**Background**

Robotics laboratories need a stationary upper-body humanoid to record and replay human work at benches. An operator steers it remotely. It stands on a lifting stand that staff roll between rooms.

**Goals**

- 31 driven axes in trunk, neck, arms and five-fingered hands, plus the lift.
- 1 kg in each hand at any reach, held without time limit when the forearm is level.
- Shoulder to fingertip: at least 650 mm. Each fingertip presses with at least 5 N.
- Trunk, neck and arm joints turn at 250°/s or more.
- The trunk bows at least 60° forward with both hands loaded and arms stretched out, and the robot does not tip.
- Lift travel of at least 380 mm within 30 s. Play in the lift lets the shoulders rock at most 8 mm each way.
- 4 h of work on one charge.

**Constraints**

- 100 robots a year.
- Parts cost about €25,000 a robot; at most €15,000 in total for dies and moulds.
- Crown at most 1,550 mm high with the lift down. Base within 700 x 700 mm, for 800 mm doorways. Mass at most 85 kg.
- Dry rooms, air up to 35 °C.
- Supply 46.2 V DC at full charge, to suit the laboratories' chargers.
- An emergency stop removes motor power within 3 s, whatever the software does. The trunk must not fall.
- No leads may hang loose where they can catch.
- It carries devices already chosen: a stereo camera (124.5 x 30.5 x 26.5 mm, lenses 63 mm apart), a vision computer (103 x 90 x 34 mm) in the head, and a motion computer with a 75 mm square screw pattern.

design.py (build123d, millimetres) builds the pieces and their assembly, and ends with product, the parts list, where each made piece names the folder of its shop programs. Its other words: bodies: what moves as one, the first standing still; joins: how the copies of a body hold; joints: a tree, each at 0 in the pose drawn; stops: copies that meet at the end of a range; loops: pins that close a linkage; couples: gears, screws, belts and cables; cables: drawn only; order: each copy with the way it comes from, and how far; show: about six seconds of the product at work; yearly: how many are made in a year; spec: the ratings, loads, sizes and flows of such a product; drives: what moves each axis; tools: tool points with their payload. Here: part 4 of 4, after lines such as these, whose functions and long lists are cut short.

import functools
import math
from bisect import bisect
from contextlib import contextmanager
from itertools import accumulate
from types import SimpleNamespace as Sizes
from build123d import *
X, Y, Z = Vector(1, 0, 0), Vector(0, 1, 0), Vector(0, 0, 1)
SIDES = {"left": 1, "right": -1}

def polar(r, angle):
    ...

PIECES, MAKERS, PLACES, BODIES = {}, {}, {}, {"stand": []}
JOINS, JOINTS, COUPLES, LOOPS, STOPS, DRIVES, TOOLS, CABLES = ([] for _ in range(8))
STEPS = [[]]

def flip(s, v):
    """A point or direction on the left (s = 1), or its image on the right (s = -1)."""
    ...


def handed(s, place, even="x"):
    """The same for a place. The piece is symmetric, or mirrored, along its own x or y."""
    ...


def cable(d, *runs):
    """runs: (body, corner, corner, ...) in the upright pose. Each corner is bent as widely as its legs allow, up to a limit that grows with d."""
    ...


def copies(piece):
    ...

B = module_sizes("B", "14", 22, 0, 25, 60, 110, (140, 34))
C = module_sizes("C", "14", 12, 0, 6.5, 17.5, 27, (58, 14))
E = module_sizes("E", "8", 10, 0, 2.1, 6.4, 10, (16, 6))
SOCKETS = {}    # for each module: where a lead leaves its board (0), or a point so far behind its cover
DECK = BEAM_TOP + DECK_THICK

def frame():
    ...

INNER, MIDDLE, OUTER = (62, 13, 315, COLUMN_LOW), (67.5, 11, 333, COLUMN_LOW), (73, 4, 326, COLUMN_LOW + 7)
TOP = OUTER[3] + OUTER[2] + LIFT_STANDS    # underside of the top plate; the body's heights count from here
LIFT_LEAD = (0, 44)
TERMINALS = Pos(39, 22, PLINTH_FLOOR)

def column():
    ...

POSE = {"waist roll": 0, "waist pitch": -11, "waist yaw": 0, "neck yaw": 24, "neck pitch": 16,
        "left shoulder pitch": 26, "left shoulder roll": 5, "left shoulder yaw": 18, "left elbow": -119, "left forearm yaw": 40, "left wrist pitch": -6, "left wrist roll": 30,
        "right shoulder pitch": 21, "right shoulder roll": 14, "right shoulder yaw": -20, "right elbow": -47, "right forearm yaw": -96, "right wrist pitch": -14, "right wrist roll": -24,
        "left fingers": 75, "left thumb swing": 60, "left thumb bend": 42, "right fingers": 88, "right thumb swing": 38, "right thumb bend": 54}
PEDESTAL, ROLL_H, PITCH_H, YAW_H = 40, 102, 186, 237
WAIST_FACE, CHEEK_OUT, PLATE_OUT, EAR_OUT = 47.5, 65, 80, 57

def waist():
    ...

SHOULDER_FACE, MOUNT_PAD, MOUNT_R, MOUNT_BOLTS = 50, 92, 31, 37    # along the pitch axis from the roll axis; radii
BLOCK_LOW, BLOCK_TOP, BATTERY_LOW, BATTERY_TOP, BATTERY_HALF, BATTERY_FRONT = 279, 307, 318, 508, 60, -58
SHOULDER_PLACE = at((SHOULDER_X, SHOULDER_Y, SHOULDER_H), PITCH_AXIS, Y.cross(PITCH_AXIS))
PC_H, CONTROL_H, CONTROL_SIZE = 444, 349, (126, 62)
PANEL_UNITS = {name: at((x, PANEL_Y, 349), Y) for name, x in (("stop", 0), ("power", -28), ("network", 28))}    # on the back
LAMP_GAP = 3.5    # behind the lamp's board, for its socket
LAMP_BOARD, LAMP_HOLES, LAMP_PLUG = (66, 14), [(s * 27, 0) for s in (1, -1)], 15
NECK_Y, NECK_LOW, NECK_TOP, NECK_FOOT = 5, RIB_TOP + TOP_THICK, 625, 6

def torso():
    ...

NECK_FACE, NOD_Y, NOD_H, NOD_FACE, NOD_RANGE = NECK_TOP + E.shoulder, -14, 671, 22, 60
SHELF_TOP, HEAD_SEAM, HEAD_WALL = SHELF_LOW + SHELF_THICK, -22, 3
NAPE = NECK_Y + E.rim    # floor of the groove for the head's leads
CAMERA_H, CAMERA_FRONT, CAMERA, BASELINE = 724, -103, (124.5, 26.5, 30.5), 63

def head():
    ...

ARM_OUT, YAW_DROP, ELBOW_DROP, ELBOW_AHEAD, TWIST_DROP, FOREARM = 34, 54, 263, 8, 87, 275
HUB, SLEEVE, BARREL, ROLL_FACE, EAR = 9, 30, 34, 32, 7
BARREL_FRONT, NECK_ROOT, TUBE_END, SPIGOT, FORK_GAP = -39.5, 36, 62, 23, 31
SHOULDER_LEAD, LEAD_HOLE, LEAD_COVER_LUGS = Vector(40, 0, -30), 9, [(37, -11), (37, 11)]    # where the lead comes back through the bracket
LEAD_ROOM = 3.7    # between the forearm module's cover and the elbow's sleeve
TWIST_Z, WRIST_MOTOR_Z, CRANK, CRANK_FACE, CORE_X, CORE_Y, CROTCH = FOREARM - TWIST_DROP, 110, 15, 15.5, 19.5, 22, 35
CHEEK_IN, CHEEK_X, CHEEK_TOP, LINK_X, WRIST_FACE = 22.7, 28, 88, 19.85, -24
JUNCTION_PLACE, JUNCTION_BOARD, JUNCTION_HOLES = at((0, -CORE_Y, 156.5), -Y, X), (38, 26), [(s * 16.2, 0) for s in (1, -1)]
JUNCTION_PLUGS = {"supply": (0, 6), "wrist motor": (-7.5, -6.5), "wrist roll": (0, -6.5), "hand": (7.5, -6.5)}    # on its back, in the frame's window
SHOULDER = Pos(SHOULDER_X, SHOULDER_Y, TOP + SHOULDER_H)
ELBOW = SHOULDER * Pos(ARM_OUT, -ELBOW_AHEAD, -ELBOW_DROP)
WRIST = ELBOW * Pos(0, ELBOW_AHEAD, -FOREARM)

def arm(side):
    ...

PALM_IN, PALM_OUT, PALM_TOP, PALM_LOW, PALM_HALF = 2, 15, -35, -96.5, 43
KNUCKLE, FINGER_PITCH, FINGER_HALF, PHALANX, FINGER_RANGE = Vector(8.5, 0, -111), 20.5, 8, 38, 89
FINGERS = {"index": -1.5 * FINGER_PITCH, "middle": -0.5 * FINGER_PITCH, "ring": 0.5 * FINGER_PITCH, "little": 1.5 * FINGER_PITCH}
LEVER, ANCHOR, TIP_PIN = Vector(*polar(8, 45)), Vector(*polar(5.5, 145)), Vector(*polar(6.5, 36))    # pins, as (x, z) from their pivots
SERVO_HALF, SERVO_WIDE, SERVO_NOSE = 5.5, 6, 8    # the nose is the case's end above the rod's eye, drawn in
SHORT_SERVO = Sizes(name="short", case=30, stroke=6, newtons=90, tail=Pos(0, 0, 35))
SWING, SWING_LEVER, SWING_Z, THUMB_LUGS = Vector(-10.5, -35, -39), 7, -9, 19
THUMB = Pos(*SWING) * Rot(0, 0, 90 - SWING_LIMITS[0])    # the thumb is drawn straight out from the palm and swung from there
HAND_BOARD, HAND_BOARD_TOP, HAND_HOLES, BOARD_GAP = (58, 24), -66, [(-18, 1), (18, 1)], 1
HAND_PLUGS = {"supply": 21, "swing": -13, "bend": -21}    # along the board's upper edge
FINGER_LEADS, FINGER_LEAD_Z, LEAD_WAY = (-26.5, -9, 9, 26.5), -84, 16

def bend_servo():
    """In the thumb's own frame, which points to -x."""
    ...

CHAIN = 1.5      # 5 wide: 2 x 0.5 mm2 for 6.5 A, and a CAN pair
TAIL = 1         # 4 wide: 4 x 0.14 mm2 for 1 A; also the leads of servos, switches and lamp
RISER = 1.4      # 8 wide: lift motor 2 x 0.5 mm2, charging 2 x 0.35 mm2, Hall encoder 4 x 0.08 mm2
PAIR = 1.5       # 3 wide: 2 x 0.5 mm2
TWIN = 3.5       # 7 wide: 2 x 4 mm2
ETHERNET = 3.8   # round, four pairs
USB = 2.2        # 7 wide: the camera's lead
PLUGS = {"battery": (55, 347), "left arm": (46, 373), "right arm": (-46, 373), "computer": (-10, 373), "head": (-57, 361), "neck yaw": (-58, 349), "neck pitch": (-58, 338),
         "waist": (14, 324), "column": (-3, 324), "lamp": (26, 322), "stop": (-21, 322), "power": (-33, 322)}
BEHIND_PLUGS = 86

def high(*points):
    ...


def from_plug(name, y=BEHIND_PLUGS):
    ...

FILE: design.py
def wrap(centre, r, start, end):
    """Corners of a loose turn about an axis along x, between two angles counted from +y toward +z."""
    count = math.ceil(abs(end - start) / 50)
    return [Vector(centre) + Vector(0, *polar(r, start + (end - start) * k / count)) for k in range(count + 1)]


def body_wiring():
    ear = cheek = 4 - WAIST_FACE
    x, y, low = (Pos(0, 0, DECK) * TERMINALS).position
    coil = [(LIFT_LEAD[0] + u, LIFT_LEAD[1] - 4 + v, TOP - 235 - 5 * k) for k in range(48) for u, v in [polar(14, 45 + 90 * k)]]
    plug = lambda name, k, back: [SOCKETS[name](k, 0), SOCKETS[name](k, back)]
    terminal = lambda name, back: (Pos(0, 0, TOP) * PANEL_UNITS[name] * Pos(0, 0, -19 - back)).position
    cable(TWIN, ("torso", *from_plug("battery", 98), *high((64, 90, 380), (72, 75, 402), (72, 75, 422), (72, 30, 422), (BATTERY_HALF, 30, 422))))
    cable(CHAIN, ("torso", *from_plug("computer"), *high((PLUGS["computer"][0], BEHIND_PLUGS, PC_H - 51))))    # 11 wide: 19 V and the four CAN pairs
    for name in ("stop", "power"):
        cable(TAIL, ("torso", *from_plug(name, 78), terminal(name, 9), terminal(name, 0)))
    cable(ETHERNET, ("torso", terminal("network", 0), terminal("network", 13), *high((28, 74, PC_H - 51))))
    cable(TAIL, ("torso", *from_plug("lamp", 75), *high((26, 75, 311), (26, 40, 312), (26, -10, 312), (LAMP_PLUG, -45.5, 312), (LAMP_PLUG, -45.5, 298), (LAMP_PLUG, -44 - LAMP_GAP, 293))))
    cable(CHAIN, ("torso", *from_plug("waist"), *high((14, BEHIND_PLUGS, 311.5)), *plug("waist yaw", 1, 6)[::-1]))
    # A loop beside the pitch bearing pays out as the body bows
    cable(CHAIN, ("torso", *plug("waist yaw", 0, 6), *high((0, 0, 311.5), (0, 0, 295))),
          ("waist yoke", *high((0, 0, 250), (0, 0, 228.5), (-19, 0, 228.5), (ear, -1, 220.5), *wrap((ear, 0, PITCH_H), 33.5, 108, 132))),
          ("waist link", *high(*wrap((ear, 0, PITCH_H), 23.5, 122, -10)), *plug("waist pitch", 1, 4.5)[::-1]))
    cable(CHAIN, ("waist link", *plug("waist pitch", 0, 4.5), *high((ear, -26, 148), (-30, cheek, 134)), *plug("waist roll", 0, 4.5)[::-1]))
    cable(RISER, ("torso", *from_plug("column"), *high((-3, BEHIND_PLUGS, 312), (2.5, 30, 314), (2.5, 0, 314), (2.5, 0, 295))),
          ("waist yoke", *high((2.5, 0, 250), (2.5, 0, 230.5), (-18, 0, 230.5), (ear, 1, 221.5), *wrap((ear, 0, PITCH_H), 30, 55, 20))),
          ("waist link", *high(*wrap((ear, 0, PITCH_H), 32, -25, -70), (ear, -20, 143), (-28, cheek, 125), (-33, cheek, ROLL_H))),
          ("column top", *high((-18, cheek, 66), (0, -25, 42), (0, 20, 22), (*LIFT_LEAD, 18), (*LIFT_LEAD, -220)), *coil[:24]),
          ("stand", *coil[24:], (12, 46, low + 70), (12, 46, low + 48), (x, y + 4, low + 30), (x, y + 4, low + 12)))
    cable(PAIR, ("stand", (x, y - 5, low + 12), (x, y - 5, low + 24), (x, 0, low + 24), (x, 0, DECK + 18.5), (OUTER[0] - 13, 0, DECK + 18.5)))
    cable(RISER, ("stand", (x - 2, y - 1, low + 12), (x - 2, y - 1, low + 24), (32, 10, low + 30), (26, 10, low + 30)))
    # The head's leads rise in the neck and its groove, and lie in a loop over the pitch module, which pays out as the head nods and turns
    to_neck = lambda h, x: high((-71, 75, h), (-71, 28, h), (-65, 24, 515), (x, 20, 515), (x, 21, 556))
    from_board = lambda name, y, h, x: [*from_plug(name, y), *high((-68, 78, 390)), *to_neck(h, x)]
    nape = lambda x: high((x, NAPE + 2.3, 580), (x, NAPE + 2.3, NECK_FACE + 3))
    over_nod = lambda x: ("neck link", *high((x, NOD_Y + 24, NOD_H + 16), (x, NOD_Y - 9, NOD_H + 24), (x, NOD_Y - 9, NOD_H + 43)))
    in_head = lambda x: ("head", *high((x, NECK_Y + 15, 715), (x, NECK_Y + 15, SHELF_TOP)))
    cable(ETHERNET, ("torso", *high((-58.5, 75, 440)), *to_neck(440, 4), *nape(4)), over_nod(4), in_head(4))
    cable(PAIR, ("torso", *from_board("head", BEHIND_PLUGS, 432, -0.2), *nape(-0.2)), over_nod(-1), in_head(-1))
    cable(TAIL, ("torso", *from_board("neck pitch", 74, 426, -4), *nape(-4)),
          ("neck link", *high((-16, NAPE, NECK_FACE + 9), (NOD_FACE - E.length - 3, NECK_Y, NECK_FACE + 10)), *plug("neck pitch", 0, 3)[::-1]))
    cable(TAIL, ("torso", *from_board("neck yaw", 74, 420, -8), *plug("neck yaw", 0, 13)[::-1]))
    cable(USB, ("head", *high((-CAMERA[0] / 2, -83, CAMERA_H), (-76, -83, CAMERA_H), (-76, -74, 750), (-24, -70, 750), (-24, -56, SHELF_TOP + 22))))


def arm_wiring(side):
    s, tilted = SIDES[side], Pos(0, 0, TOP) * SHOULDER_PLACE
    on = lambda place, *points: [flip(s, (place * Pos(*Vector(p))).position) for p in points]
    top, floor, gap, rear, groove = Pos(0, 0, TOP), ROLL_FACE - B.length - 2.2, FORK_GAP - 4, WRIST_FACE + E.length + 3, -(CORE_X + CHEEK_IN) / 2
    shoulder, bracket, upper, elbow, forearm, cross, hand = (f"{side} {n}" for n in ("shoulder", "shoulder bracket", "upper arm", "elbow housing", "forearm", "wrist cross", "hand"))
    behind = ROLL_FACE + EAR + 6.5
    to_board = lambda name, y, x: [(x, y, -61), (x, -s * HAND_PLUGS[name] * 0.8, -65), (-2, -s * HAND_PLUGS[name], HAND_BOARD_TOP - 4)]
    plug = lambda name, k, back: [SOCKETS[f"{side} {name}"](k if s > 0 else -1 - k, depth) for depth in (0, back)]
    junction = lambda name, back: [(handed(s, WRIST, "y") * JUNCTION_PLACE * Pos(*JUNCTION_PLUGS[name], -depth)).position for depth in (0, back)]
    over = C.length - TWIST_DROP + LEAD_ROOM / 2
    cable(CHAIN, ("torso", *from_plug(side + " arm"), *on(top, (66, 80, 398), (66, 71, 452), (66, 20, 450)), *plug("shoulder pitch", 1, 20)[::-1]))
    cable(CHAIN, ("torso", *plug("shoulder pitch", 0, 8), *on(tilted, (0, 0, -SHOULDER_FACE - B.length - 8), (0, 0, -100))),
          (shoulder, *on(tilted, (0, 0, -60), (0, 0, -30), (0, floor, -30)), *plug("shoulder roll", 1, 2.2)[::-1]))
    cable(CHAIN, (shoulder, *plug("shoulder roll", 0, 2.2), *on(tilted, (1, floor, -1), (1, -12, -1))),
          (bracket, *on(SHOULDER, (0, 20, 0), Y * behind, SHOULDER_LEAD + Y * behind, SHOULDER_LEAD + Y * 3, (ARM_OUT + 1, 1, -55))),
          (upper, *on(SHOULDER, (ARM_OUT, 0, -75), (ARM_OUT, 0, -YAW_DROP - C.length - 9)), *plug("shoulder yaw", 0, 9)[::-1]))
    beside, bent = (gap + 1, 0, 0), POSE[side + " elbow"]
    round_elbow = wrap(beside, 25, 40, bent + 70) if bent < -90 else [*wrap(beside, 30, 30, bent + 10), Vector(gap + 1, *polar(18, bent + 5))]
    cable(CHAIN, (upper, *plug("shoulder yaw", 1, 15), *on(ELBOW, (-5, 16, 90), (-5, 16, 37), (gap + 1, 16, 37), *round_elbow)),
          (elbow, *plug("elbow", 1, 5)[::-1]))
    cable(CHAIN, (elbow, *plug("elbow", 0, 3), *on(ELBOW, *wrap((gap - 1, 0, 0), 19, 170, 215), (gap - 1, -2, over)), *plug("forearm yaw", 1, LEAD_ROOM / 2)[::-1]))
    cable(CHAIN, (elbow, *plug("forearm yaw", 0, LEAD_ROOM / 2), *on(ELBOW, (-1, ELBOW_AHEAD - 1, over), (-1, ELBOW_AHEAD - 1, -50))),
          (forearm, *on(WRIST, (0, 0, TWIST_Z + 10)), *junction("supply", CORE_Y)[::-1]))
    # Two leads cross the wrist in a loose turn round its journal, behind the cheek
    down = lambda dx: on(WRIST, (groove + dx, 8, 152), (groove + dx, 17.5, 135), (groove + dx, 17.5, 98), (groove + dx, 16.4, 86), (groove + dx, 16.4, 30))
    round_wrist = lambda dx, r: on(WRIST, *wrap((groove + dx, 0, 0), r, 130, 275))
    cable(TAIL, (forearm, *junction("wrist motor", 14), *on(WRIST, (groove, 2, 148), (-31.5, 4, 130)), *plug("wrist motor", 0, 4)[::-1]))
    cable(TAIL, (forearm, *junction("wrist roll", 18), *down(0.6)), (cross, *round_wrist(0.6, 12), *on(WRIST, (groove + 0.6, rear, -E.lead_r)), *plug("wrist roll", 0, 3)[::-1]))
    cable(TAIL, (forearm, *junction("hand", 22), *down(-0.6)), (cross, *round_wrist(-0.6, 16), *on(WRIST, (groove - 0.6, rear + 1.8, -6))),
          (hand, *on(WRIST, (-4, rear + 0.5, -20), (PALM_IN + 1.2, LEAD_WAY, -30), (PALM_IN + 1.2, LEAD_WAY, -56), *to_board("supply", LEAD_WAY, -2))))
    for finger, y in zip(FINGERS, FINGER_LEADS):
        start, end = on(WRIST, (KNUCKLE.X + LEVER.X - SERVO_HALF, y, FINGER_LEAD_Z), (PALM_IN - BOARD_GAP, y, FINGER_LEAD_Z))
        cable(TAIL, (f"{side} {finger} finger servo case", start), (hand, end))
    cable(TAIL, (side + " thumb swing servo case", *on(WRIST, (-5.5, 0, SWING.Z + SWING_Z - SERVO_WIDE))), (hand, *on(WRIST, *to_board("swing", 0, -5.5))))
    cable(TAIL, (side + " thumb", *on(WRIST * THUMB * bend_servo(), *((0, 0, SERVO_NOSE + SHORT_SERVO.case + z) for z in (0, 16)))),
          (hand, *on(WRIST, (-2, -23, -28), (PALM_IN + 1.2, -LEAD_WAY, -30), (PALM_IN + 1.2, -LEAD_WAY, -56), *to_board("bend", -LEAD_WAY, -4))))


frame()
column()
waist()
torso()
head()
for side in SIDES:
    arm(side)
    arm_wiring(side)
body_wiring()


if __name__ == "__main__":
    assembly = Compound(children=[
        *copies("Beam"),  # Beam
        *copies("Slot nut M8"),  # Slot nut M8
        *copies("Corner bracket"),  # Corner bracket
        *copies("Cap screw M8x16"),  # Cap screw M8x16
        *copies("Deck"),  # Deck
        *copies("Cap screw M8x20"),  # Cap screw M8x20
        *copies("Castor plate"),  # Castor plate
        *copies("Castor top"),  # Castor top
        *copies("Castor fork"),  # Castor fork
        *copies("Castor wheel"),  # Castor wheel
        *copies("Cap screw M6x16"),  # Cap screw M6x16
        *copies("End block"),  # End block
        *copies("Cap screw M8x60"),  # Cap screw M8x60
        *copies("Levelling foot"),  # Levelling foot
        *copies("Lock nut M16"),  # Lock nut M16
        *copies("Handwheel"),  # Handwheel
        *copies("Set screw M5x5"),  # Set screw M5x5
        *copies("Pin 6x28"),  # Pin 6x28
        *copies("Glide shim"),  # Glide shim
        *copies("Glide pad"),  # Glide pad
        *copies("Inner section"),  # Inner section
        *copies("Middle section"),  # Middle section
        *copies("Lift screw"),  # Lift screw
        *copies("Stage nut"),  # Stage nut
        *copies("Stage screw"),  # Stage screw
        *copies("Push tube"),  # Push tube
        *copies("Tie rod"),  # Tie rod
        *copies("Cap screw M6x20"),  # Cap screw M6x20
        *copies("Stage carrier"),  # Stage carrier
        *copies("Countersunk screw M4x10"),  # Countersunk screw M4x10
        *copies("Outer section"),  # Outer section
        *copies("Plinth"),  # Plinth
        *copies("Lift motor"),  # Lift motor
        *copies("Lift motor shaft"),  # Lift motor shaft
        *copies("Cap screw M5x12"),  # Cap screw M5x12
        *copies("Terminal block"),  # Terminal block
        *copies("Cap screw M3x10"),  # Cap screw M3x10
        *copies("Charging socket"),  # Charging socket
        *copies("Cap screw M5x30"),  # Cap screw M5x30
        *copies("Top plate"),  # Top plate
        *copies("Countersunk screw M5x25"),  # Countersunk screw M5x25
        *copies("Countersunk screw M5x20"),  # Countersunk screw M5x20
        *copies("Countersunk screw M8x25"),  # Countersunk screw M8x25
        *copies("Adapter plate"),  # Adapter plate
        *copies("Countersunk screw M6x20"),  # Countersunk screw M6x20
        *copies("Pedestal base"),  # Pedestal base
        *copies("Pedestal plate"),  # Pedestal plate
        *copies("Waist link"),  # Waist link
        *copies("Housing A braked"),  # Housing A braked
        *copies("Bearing 6804 inner ring"),  # Bearing 6804 inner ring
        *copies("Bearing 6804 outer ring"),  # Bearing 6804 outer ring
        *copies("Stator A"),  # Stator A
        *copies("Rotor shaft A braked"),  # Rotor shaft A braked
        *copies("Magnet rotor A"),  # Magnet rotor A
        *copies("Bearing shield 17"),  # Bearing shield 17
        *copies("Circular spline 17"),  # Circular spline 17
        *copies("Flexspline 17"),  # Flexspline 17
        *copies("Wave generator 17"),  # Wave generator 17
        *copies("Output bearing 17 inner ring"),  # Output bearing 17 inner ring
        *copies("Output bearing 17 outer ring"),  # Output bearing 17 outer ring
        *copies("Cap screw M3x25"),  # Cap screw M3x25
        *copies("Output seal 17"),  # Output seal 17
        *copies("Wire tube A braked"),  # Wire tube A braked
        *copies("Brake"),  # Brake
        *copies("Brake disc"),  # Brake disc
        *copies("Cap screw M3x20"),  # Cap screw M3x20
        *copies("Motor encoder ring 17"),  # Motor encoder ring 17
        *copies("Drive board 17"),  # Drive board 17
        *copies("Output encoder ring 17"),  # Output encoder ring 17
        *copies("Journal cover 17"),  # Journal cover 17
        *copies("Countersunk screw M2x12"),  # Countersunk screw M2x12
        *copies("Pull dowel 5x12"),  # Pull dowel 5x12
        *copies("Countersunk screw M4x12"),  # Countersunk screw M4x12
        *copies("Waist yoke"),  # Waist yoke
        *copies("Housing A"),  # Housing A
        *copies("Rotor shaft A"),  # Rotor shaft A
        *copies("Wire tube A"),  # Wire tube A
        *copies("Rear cover 17"),  # Rear cover 17
        *copies("Cap screw M4x20"),  # Cap screw M4x20
        *copies("Yoke cap"),  # Yoke cap
        *copies("Support cap 17"),  # Support cap 17
        *copies("Countersunk screw M3x10"),  # Countersunk screw M3x10
        *copies("Cap screw M4x25"),  # Cap screw M4x25
        *copies("Drive cheek"),  # Drive cheek
        *copies("Bearing cheek"),  # Bearing cheek
        *copies("Cap screw M5x20"),  # Cap screw M5x20
        *copies("Roll shield"),  # Roll shield
        *copies("Cap screw M3x8"),  # Cap screw M3x8
        *copies("Ear cover"),  # Ear cover
        *copies("Cap screw M3x12"),  # Cap screw M3x12
        *copies("Torso base"),  # Torso base
        *copies("Cap screw M4x10"),  # Cap screw M4x10
        *copies("Torso rib"),  # Torso rib
        *copies("Torso roof"),  # Torso roof
        *copies("Countersunk screw M4x16"),  # Countersunk screw M4x16
        *copies("Back plate"),  # Back plate
        *copies("Standoff M3"),  # Standoff M3
        *copies("Clinch nut M3"),  # Clinch nut M3
        *copies("Motion computer"),  # Motion computer
        *copies("Countersunk screw M3x8"),  # Countersunk screw M3x8
        *copies("Control board"),  # Control board
        *copies("Cap screw M3x6"),  # Cap screw M3x6
        *copies("Battery"),  # Battery
        *copies("Cap screw M5x10"),  # Cap screw M5x10
        *copies("Badge"),  # Badge
        *copies("Lamp board"),  # Lamp board
        *copies("Lamp lens"),  # Lamp lens
        *copies("Cap screw M2.5x14"),  # Cap screw M2.5x14
        *copies("Chest cover"),  # Chest cover
        *copies("Chest panel"),  # Chest panel
        *copies("Tapping screw 2.9x13"),  # Tapping screw 2.9x13
        *copies("Back cover"),  # Back cover
        *copies("Stop button"),  # Stop button
        *copies("Power switch"),  # Power switch
        *copies("Network socket"),  # Network socket
        *copies("Ring nut"),  # Ring nut
        *copies("Neck"),  # Neck
        *copies("Cap screw M4x12"),  # Cap screw M4x12
        *copies("Collar"),  # Collar
        *copies("Housing E"),  # Housing E
        *copies("Bearing 688 inner ring"),  # Bearing 688 inner ring
        *copies("Bearing 688 outer ring"),  # Bearing 688 outer ring
        *copies("Stator E"),  # Stator E
        *copies("Rotor shaft E"),  # Rotor shaft E
        *copies("Magnet rotor E"),  # Magnet rotor E
        *copies("Bearing shield 8"),  # Bearing shield 8

        *copies("Circular spline 8"),  # Circular spline 8
        *copies("Flexspline 8"),  # Flexspline 8
        *copies("Wave generator 8"),  # Wave generator 8
        *copies("Output bearing 8 inner ring"),  # Output bearing 8 inner ring
        *copies("Output bearing 8 outer ring"),  # Output bearing 8 outer ring
        *copies("Cap screw M1.6x14"),  # Cap screw M1.6x14
        *copies("Wire tube E"),  # Wire tube E
        *copies("Motor encoder ring 8"),  # Motor encoder ring 8
        *copies("Drive board 8"),  # Drive board 8
        *copies("Output encoder ring 8"),  # Output encoder ring 8
        *copies("Rear cover 8"),  # Rear cover 8
        *copies("Pin 2x6"),  # Pin 2x6
        *copies("Cap screw M2x6"),  # Cap screw M2x6
        *copies("Neck link"),  # Neck link
        *copies("Cap screw M2x10"),  # Cap screw M2x10
        *copies("Journal cover 8"),  # Journal cover 8
        *copies("Countersunk screw M2x6"),  # Countersunk screw M2x6
        *copies("Head bracket"),  # Head bracket
        *copies("Vision computer"),  # Vision computer
        *copies("Support cap 8"),  # Support cap 8
        *copies("Skull"),  # Skull
        *copies("Face"),  # Face
        *copies("Tapping screw 2.9x9.5"),  # Tapping screw 2.9x9.5
        *copies("Stereo camera"),  # Stereo camera
        *copies("Camera clamp"),  # Camera clamp
        *copies("Shoulder mount"),  # Shoulder mount
        *copies("Housing B"),  # Housing B
        *copies("Bearing 6802 inner ring"),  # Bearing 6802 inner ring
        *copies("Bearing 6802 outer ring"),  # Bearing 6802 outer ring
        *copies("Stator B"),  # Stator B
        *copies("Rotor shaft B"),  # Rotor shaft B
        *copies("Magnet rotor B"),  # Magnet rotor B
        *copies("Bearing shield 14"),  # Bearing shield 14
        *copies("Circular spline 14"),  # Circular spline 14
        *copies("Flexspline 14"),  # Flexspline 14
        *copies("Wave generator 14"),  # Wave generator 14
        *copies("Output bearing 14 inner ring"),  # Output bearing 14 inner ring
        *copies("Output bearing 14 outer ring"),  # Output bearing 14 outer ring
        *copies("Cap screw M2.5x20"),  # Cap screw M2.5x20
        *copies("Output seal 14"),  # Output seal 14
        *copies("Wire tube B"),  # Wire tube B
        *copies("Motor encoder ring 14"),  # Motor encoder ring 14
        *copies("Drive board 14"),  # Drive board 14
        *copies("Output encoder ring 14"),  # Output encoder ring 14
        *copies("Rear cover 14"),  # Rear cover 14
        *copies("Pull dowel 4x10"),  # Pull dowel 4x10
        *copies("Cap screw M4x14"),  # Cap screw M4x14
        *copies("Output hub"),  # Output hub
        *copies("Cap screw M3x16"),  # Cap screw M3x16
        *copies("Shoulder housing"),  # Shoulder housing
        *copies("Shoulder cap"),  # Shoulder cap
        *copies("Countersunk screw M3x6"),  # Countersunk screw M3x6
        *copies("Countersunk screw M3x12"),  # Countersunk screw M3x12
        *copies("Housing C"),  # Housing C
        *copies("Stator C"),  # Stator C
        *copies("Rotor shaft C"),  # Rotor shaft C
        *copies("Magnet rotor C"),  # Magnet rotor C
        *copies("Wire tube C"),  # Wire tube C
        *copies("Shoulder bracket left"),  # Shoulder bracket left
        *copies("Countersunk screw M3x16"),  # Countersunk screw M3x16
        *copies("Shoulder guard left"),  # Shoulder guard left
        *copies("Output cap"),  # Output cap
        *copies("Countersunk screw M3x22"),  # Countersunk screw M3x22
        *copies("Trunk bush"),  # Trunk bush
        *copies("Lead cover"),  # Lead cover
        *copies("Elbow housing left"),  # Elbow housing left
        *copies("Journal cover 14"),  # Journal cover 14
        *copies("Elbow guard left"),  # Elbow guard left
        *copies("Elbow fork"),  # Elbow fork
        *copies("Support cap 14"),  # Support cap 14
        *copies("Forearm frame"),  # Forearm frame
        *copies("Countersunk screw M2x10"),  # Countersunk screw M2x10
        *copies("Wrist crank"),  # Wrist crank
        *copies("Pin 4x6"),  # Pin 4x6
        *copies("Wrist cross"),  # Wrist cross
        *copies("Palm left"),  # Palm left
        *copies("Thumb base left"),  # Thumb base left
        *copies("Thumb tip"),  # Thumb tip
        *copies("Servo short"),  # Servo short
        *copies("Servo rod short"),  # Servo rod short
        *copies("Knurled pin 2x12"),  # Knurled pin 2x12
        *copies("Knurled pin 3x20"),  # Knurled pin 3x20
        *copies("Knurled pin 2x20"),  # Knurled pin 2x20
        *copies("Servo long"),  # Servo long
        *copies("Servo rod long"),  # Servo rod long
        *copies("Knurled pin 2x10"),  # Knurled pin 2x10
        *copies("Knurled pin 2x18"),  # Knurled pin 2x18
        *copies("Pin 3x22"),  # Pin 3x22
        *copies("Spacer 2x1"),  # Spacer 2x1
        *copies("Hand board"),  # Hand board
        *copies("Cap screw M2x8"),  # Cap screw M2x8
        *copies("Palm cover left"),  # Palm cover left
        *copies("Phalanx"),  # Phalanx
        *copies("Fingertip"),  # Fingertip
        *copies("Finger link"),  # Finger link
        *copies("Knurled pin 2x8"),  # Knurled pin 2x8
        *copies("Knurled pin 3x16"),  # Knurled pin 3x16
        *copies("Knurled pin 2x16"),  # Knurled pin 2x16
        *copies("Knurled pin 3x86"),  # Knurled pin 3x86
        *copies("Knurled pin 2x86"),  # Knurled pin 2x86
        *copies("Hand back left"),  # Hand back left
        *copies("Wrist link"),  # Wrist link
        *copies("Wrist cheek"),  # Wrist cheek
        *copies("Countersunk screw M3x14"),  # Countersunk screw M3x14
        *copies("Junction board"),  # Junction board
        *copies("Forearm cover"),  # Forearm cover
        *copies("Cap screw M2.5x8"),  # Cap screw M2.5x8
        *copies("Upper arm"),  # Upper arm
        *copies("Shoulder bracket right"),  # Shoulder bracket right
        *copies("Shoulder guard right"),  # Shoulder guard right
        *copies("Elbow housing right"),  # Elbow housing right
        *copies("Elbow guard right"),  # Elbow guard right
        *copies("Palm right"),  # Palm right
        *copies("Thumb base right"),  # Thumb base right
        *copies("Palm cover right"),  # Palm cover right
        *copies("Hand back right"),  # Hand back right
    ])


def pose(**angles):
    angles = {name.replace("_", " "): angle for name, angle in angles.items()}
    fingers = {f"{side} {finger} finger": angles[side + " fingers"] - POSE[side + " fingers"] for side in SIDES for finger in FINGERS if side + " fingers" in angles}
    return {**{name: angle - POSE.get(name, 0) for name, angle in angles.items() if "fingers" not in name}, **fingers}


def both(**angles):
    return {f"{side}_{name}": angle for name, angle in angles.items() for side in SIDES}


product = {
    "name": "Upper-body humanoid on a lifting stand", "yearly": 100,
    "pieces": PIECES, "bodies": BODIES, "joins": JOINS, "joints": JOINTS, "couples": COUPLES, "loops": LOOPS, "stops": STOPS, "drives": DRIVES, "tools": TOOLS,
    # Supply rails
    #   46.2 V, 25 A: battery, through the 30 A fuse on the control board (twin cable); the pack's own board guards the cells
    #   charging, 2 A: from an outside charger, through the socket in the plinth, the riser, a 3 A fuse and a diode
    #   46.2 V drives, 25 A: from that rail through two soft-starting switches in series on the control board, each held on by its own contact of the stop button.
    #     The drives first have 2 s to stop and lower the arms; then both switches open, whatever the software does, and the waist brakes fall in.
    #     A chopper burns braking energy in 11 ohms above 49 V. Fuses: 6.3 A slow to each arm and to the waist, whose drives are held to that sum;
    #     1 A to each neck module (control board) and to each wrist module and hand (junction boards)
    #   19 V, 5 A: step-down converter on the control board, started by the power switch and cut off below 32.5 V, for the motion computer and the vision computer (a lead each)
    #   8 V and 3.3 V, 0.5 A: regulators on the control board and on each drive board; 8 V, 3.5 A: converter on each hand board
    # Loads and inputs
    #   3 waist motors (33 A peak in a phase, 6.5 A from the rail), 2 brakes (0.25 A), 6 encoders: drive board 17 (50 A bridges) in each module; chain through yaw, pitch and roll
    #   lift motor (2.5 A) with its limit switches, and its Hall encoder: bridge and input on the control board; riser, coiled in the column
    #   4 shoulder motors (24 A peak in a phase, 5 A from the rail), 6 arm motors (6.7 A, 1.3 A), 20 encoders: drive board 14 (50 A bridges) in each module; a chain down each arm
    #   4 wrist and 2 neck motors (4.5 A peak in a phase, 0.7 A from the rail), 12 encoders: drive board 8 (4.5 A bridges) in each module; its own tail
    #   12 finger and thumb servos (0.5 A) with their sensors: hand boards, a lead to each; a lead from the junction board to each hand board
    #   stop button, power switch and status lamp: control board, a lead each. The computers' fans are inside them
    # Data
    #   four CAN FD buses from the motion computer's card: each arm with its hand (8 nodes), waist with control board (4), neck (2);
    #     terminated on the control board, on the hand boards and by a plug in the waist roll module's second socket
    #   stereo camera to vision computer by USB; vision computer and network socket to the motion computer by an Ethernet cable each
    "cables": CABLES, "order": STEPS[0],
    "show": [{"move": pose(lift=180, waist_pitch=0, waist_yaw=30, neck_yaw=20, neck_pitch=10, **both(shoulder_pitch=-25, shoulder_roll=22, shoulder_yaw=15, elbow=-95, forearm_yaw=0,
                           wrist_pitch=0, wrist_roll=-25, fingers=0, thumb_swing=20, thumb_bend=26)), "seconds": 1.5},
             {"move": pose(lift=60, waist_pitch=22, waist_roll=6, neck_pitch=22, **both(shoulder_pitch=-65, shoulder_roll=18, shoulder_yaw=15, elbow=-35, wrist_pitch=20, wrist_roll=0, thumb_swing=88)), "seconds": 1.2},
             {"move": pose(**both(fingers=38, thumb_bend=55)), "seconds": 0.6},
             {"move": pose(lift=-60, waist_pitch=0, waist_roll=-6, waist_yaw=-35, neck_yaw=-35, neck_pitch=-10, **both(shoulder_pitch=-45, shoulder_yaw=20, elbow=-85, forearm_yaw=-60, wrist_pitch=-20)), "seconds": 1.6},
             {"move": pose(waist_roll=0, waist_yaw=0, neck_yaw=0, **both(shoulder_roll=45, shoulder_yaw=35, forearm_yaw=40, fingers=5, thumb_swing=20, thumb_bend=26)), "seconds": 1.1}],
    "spec": {"grams": 74000, "volts": 46.2},
}
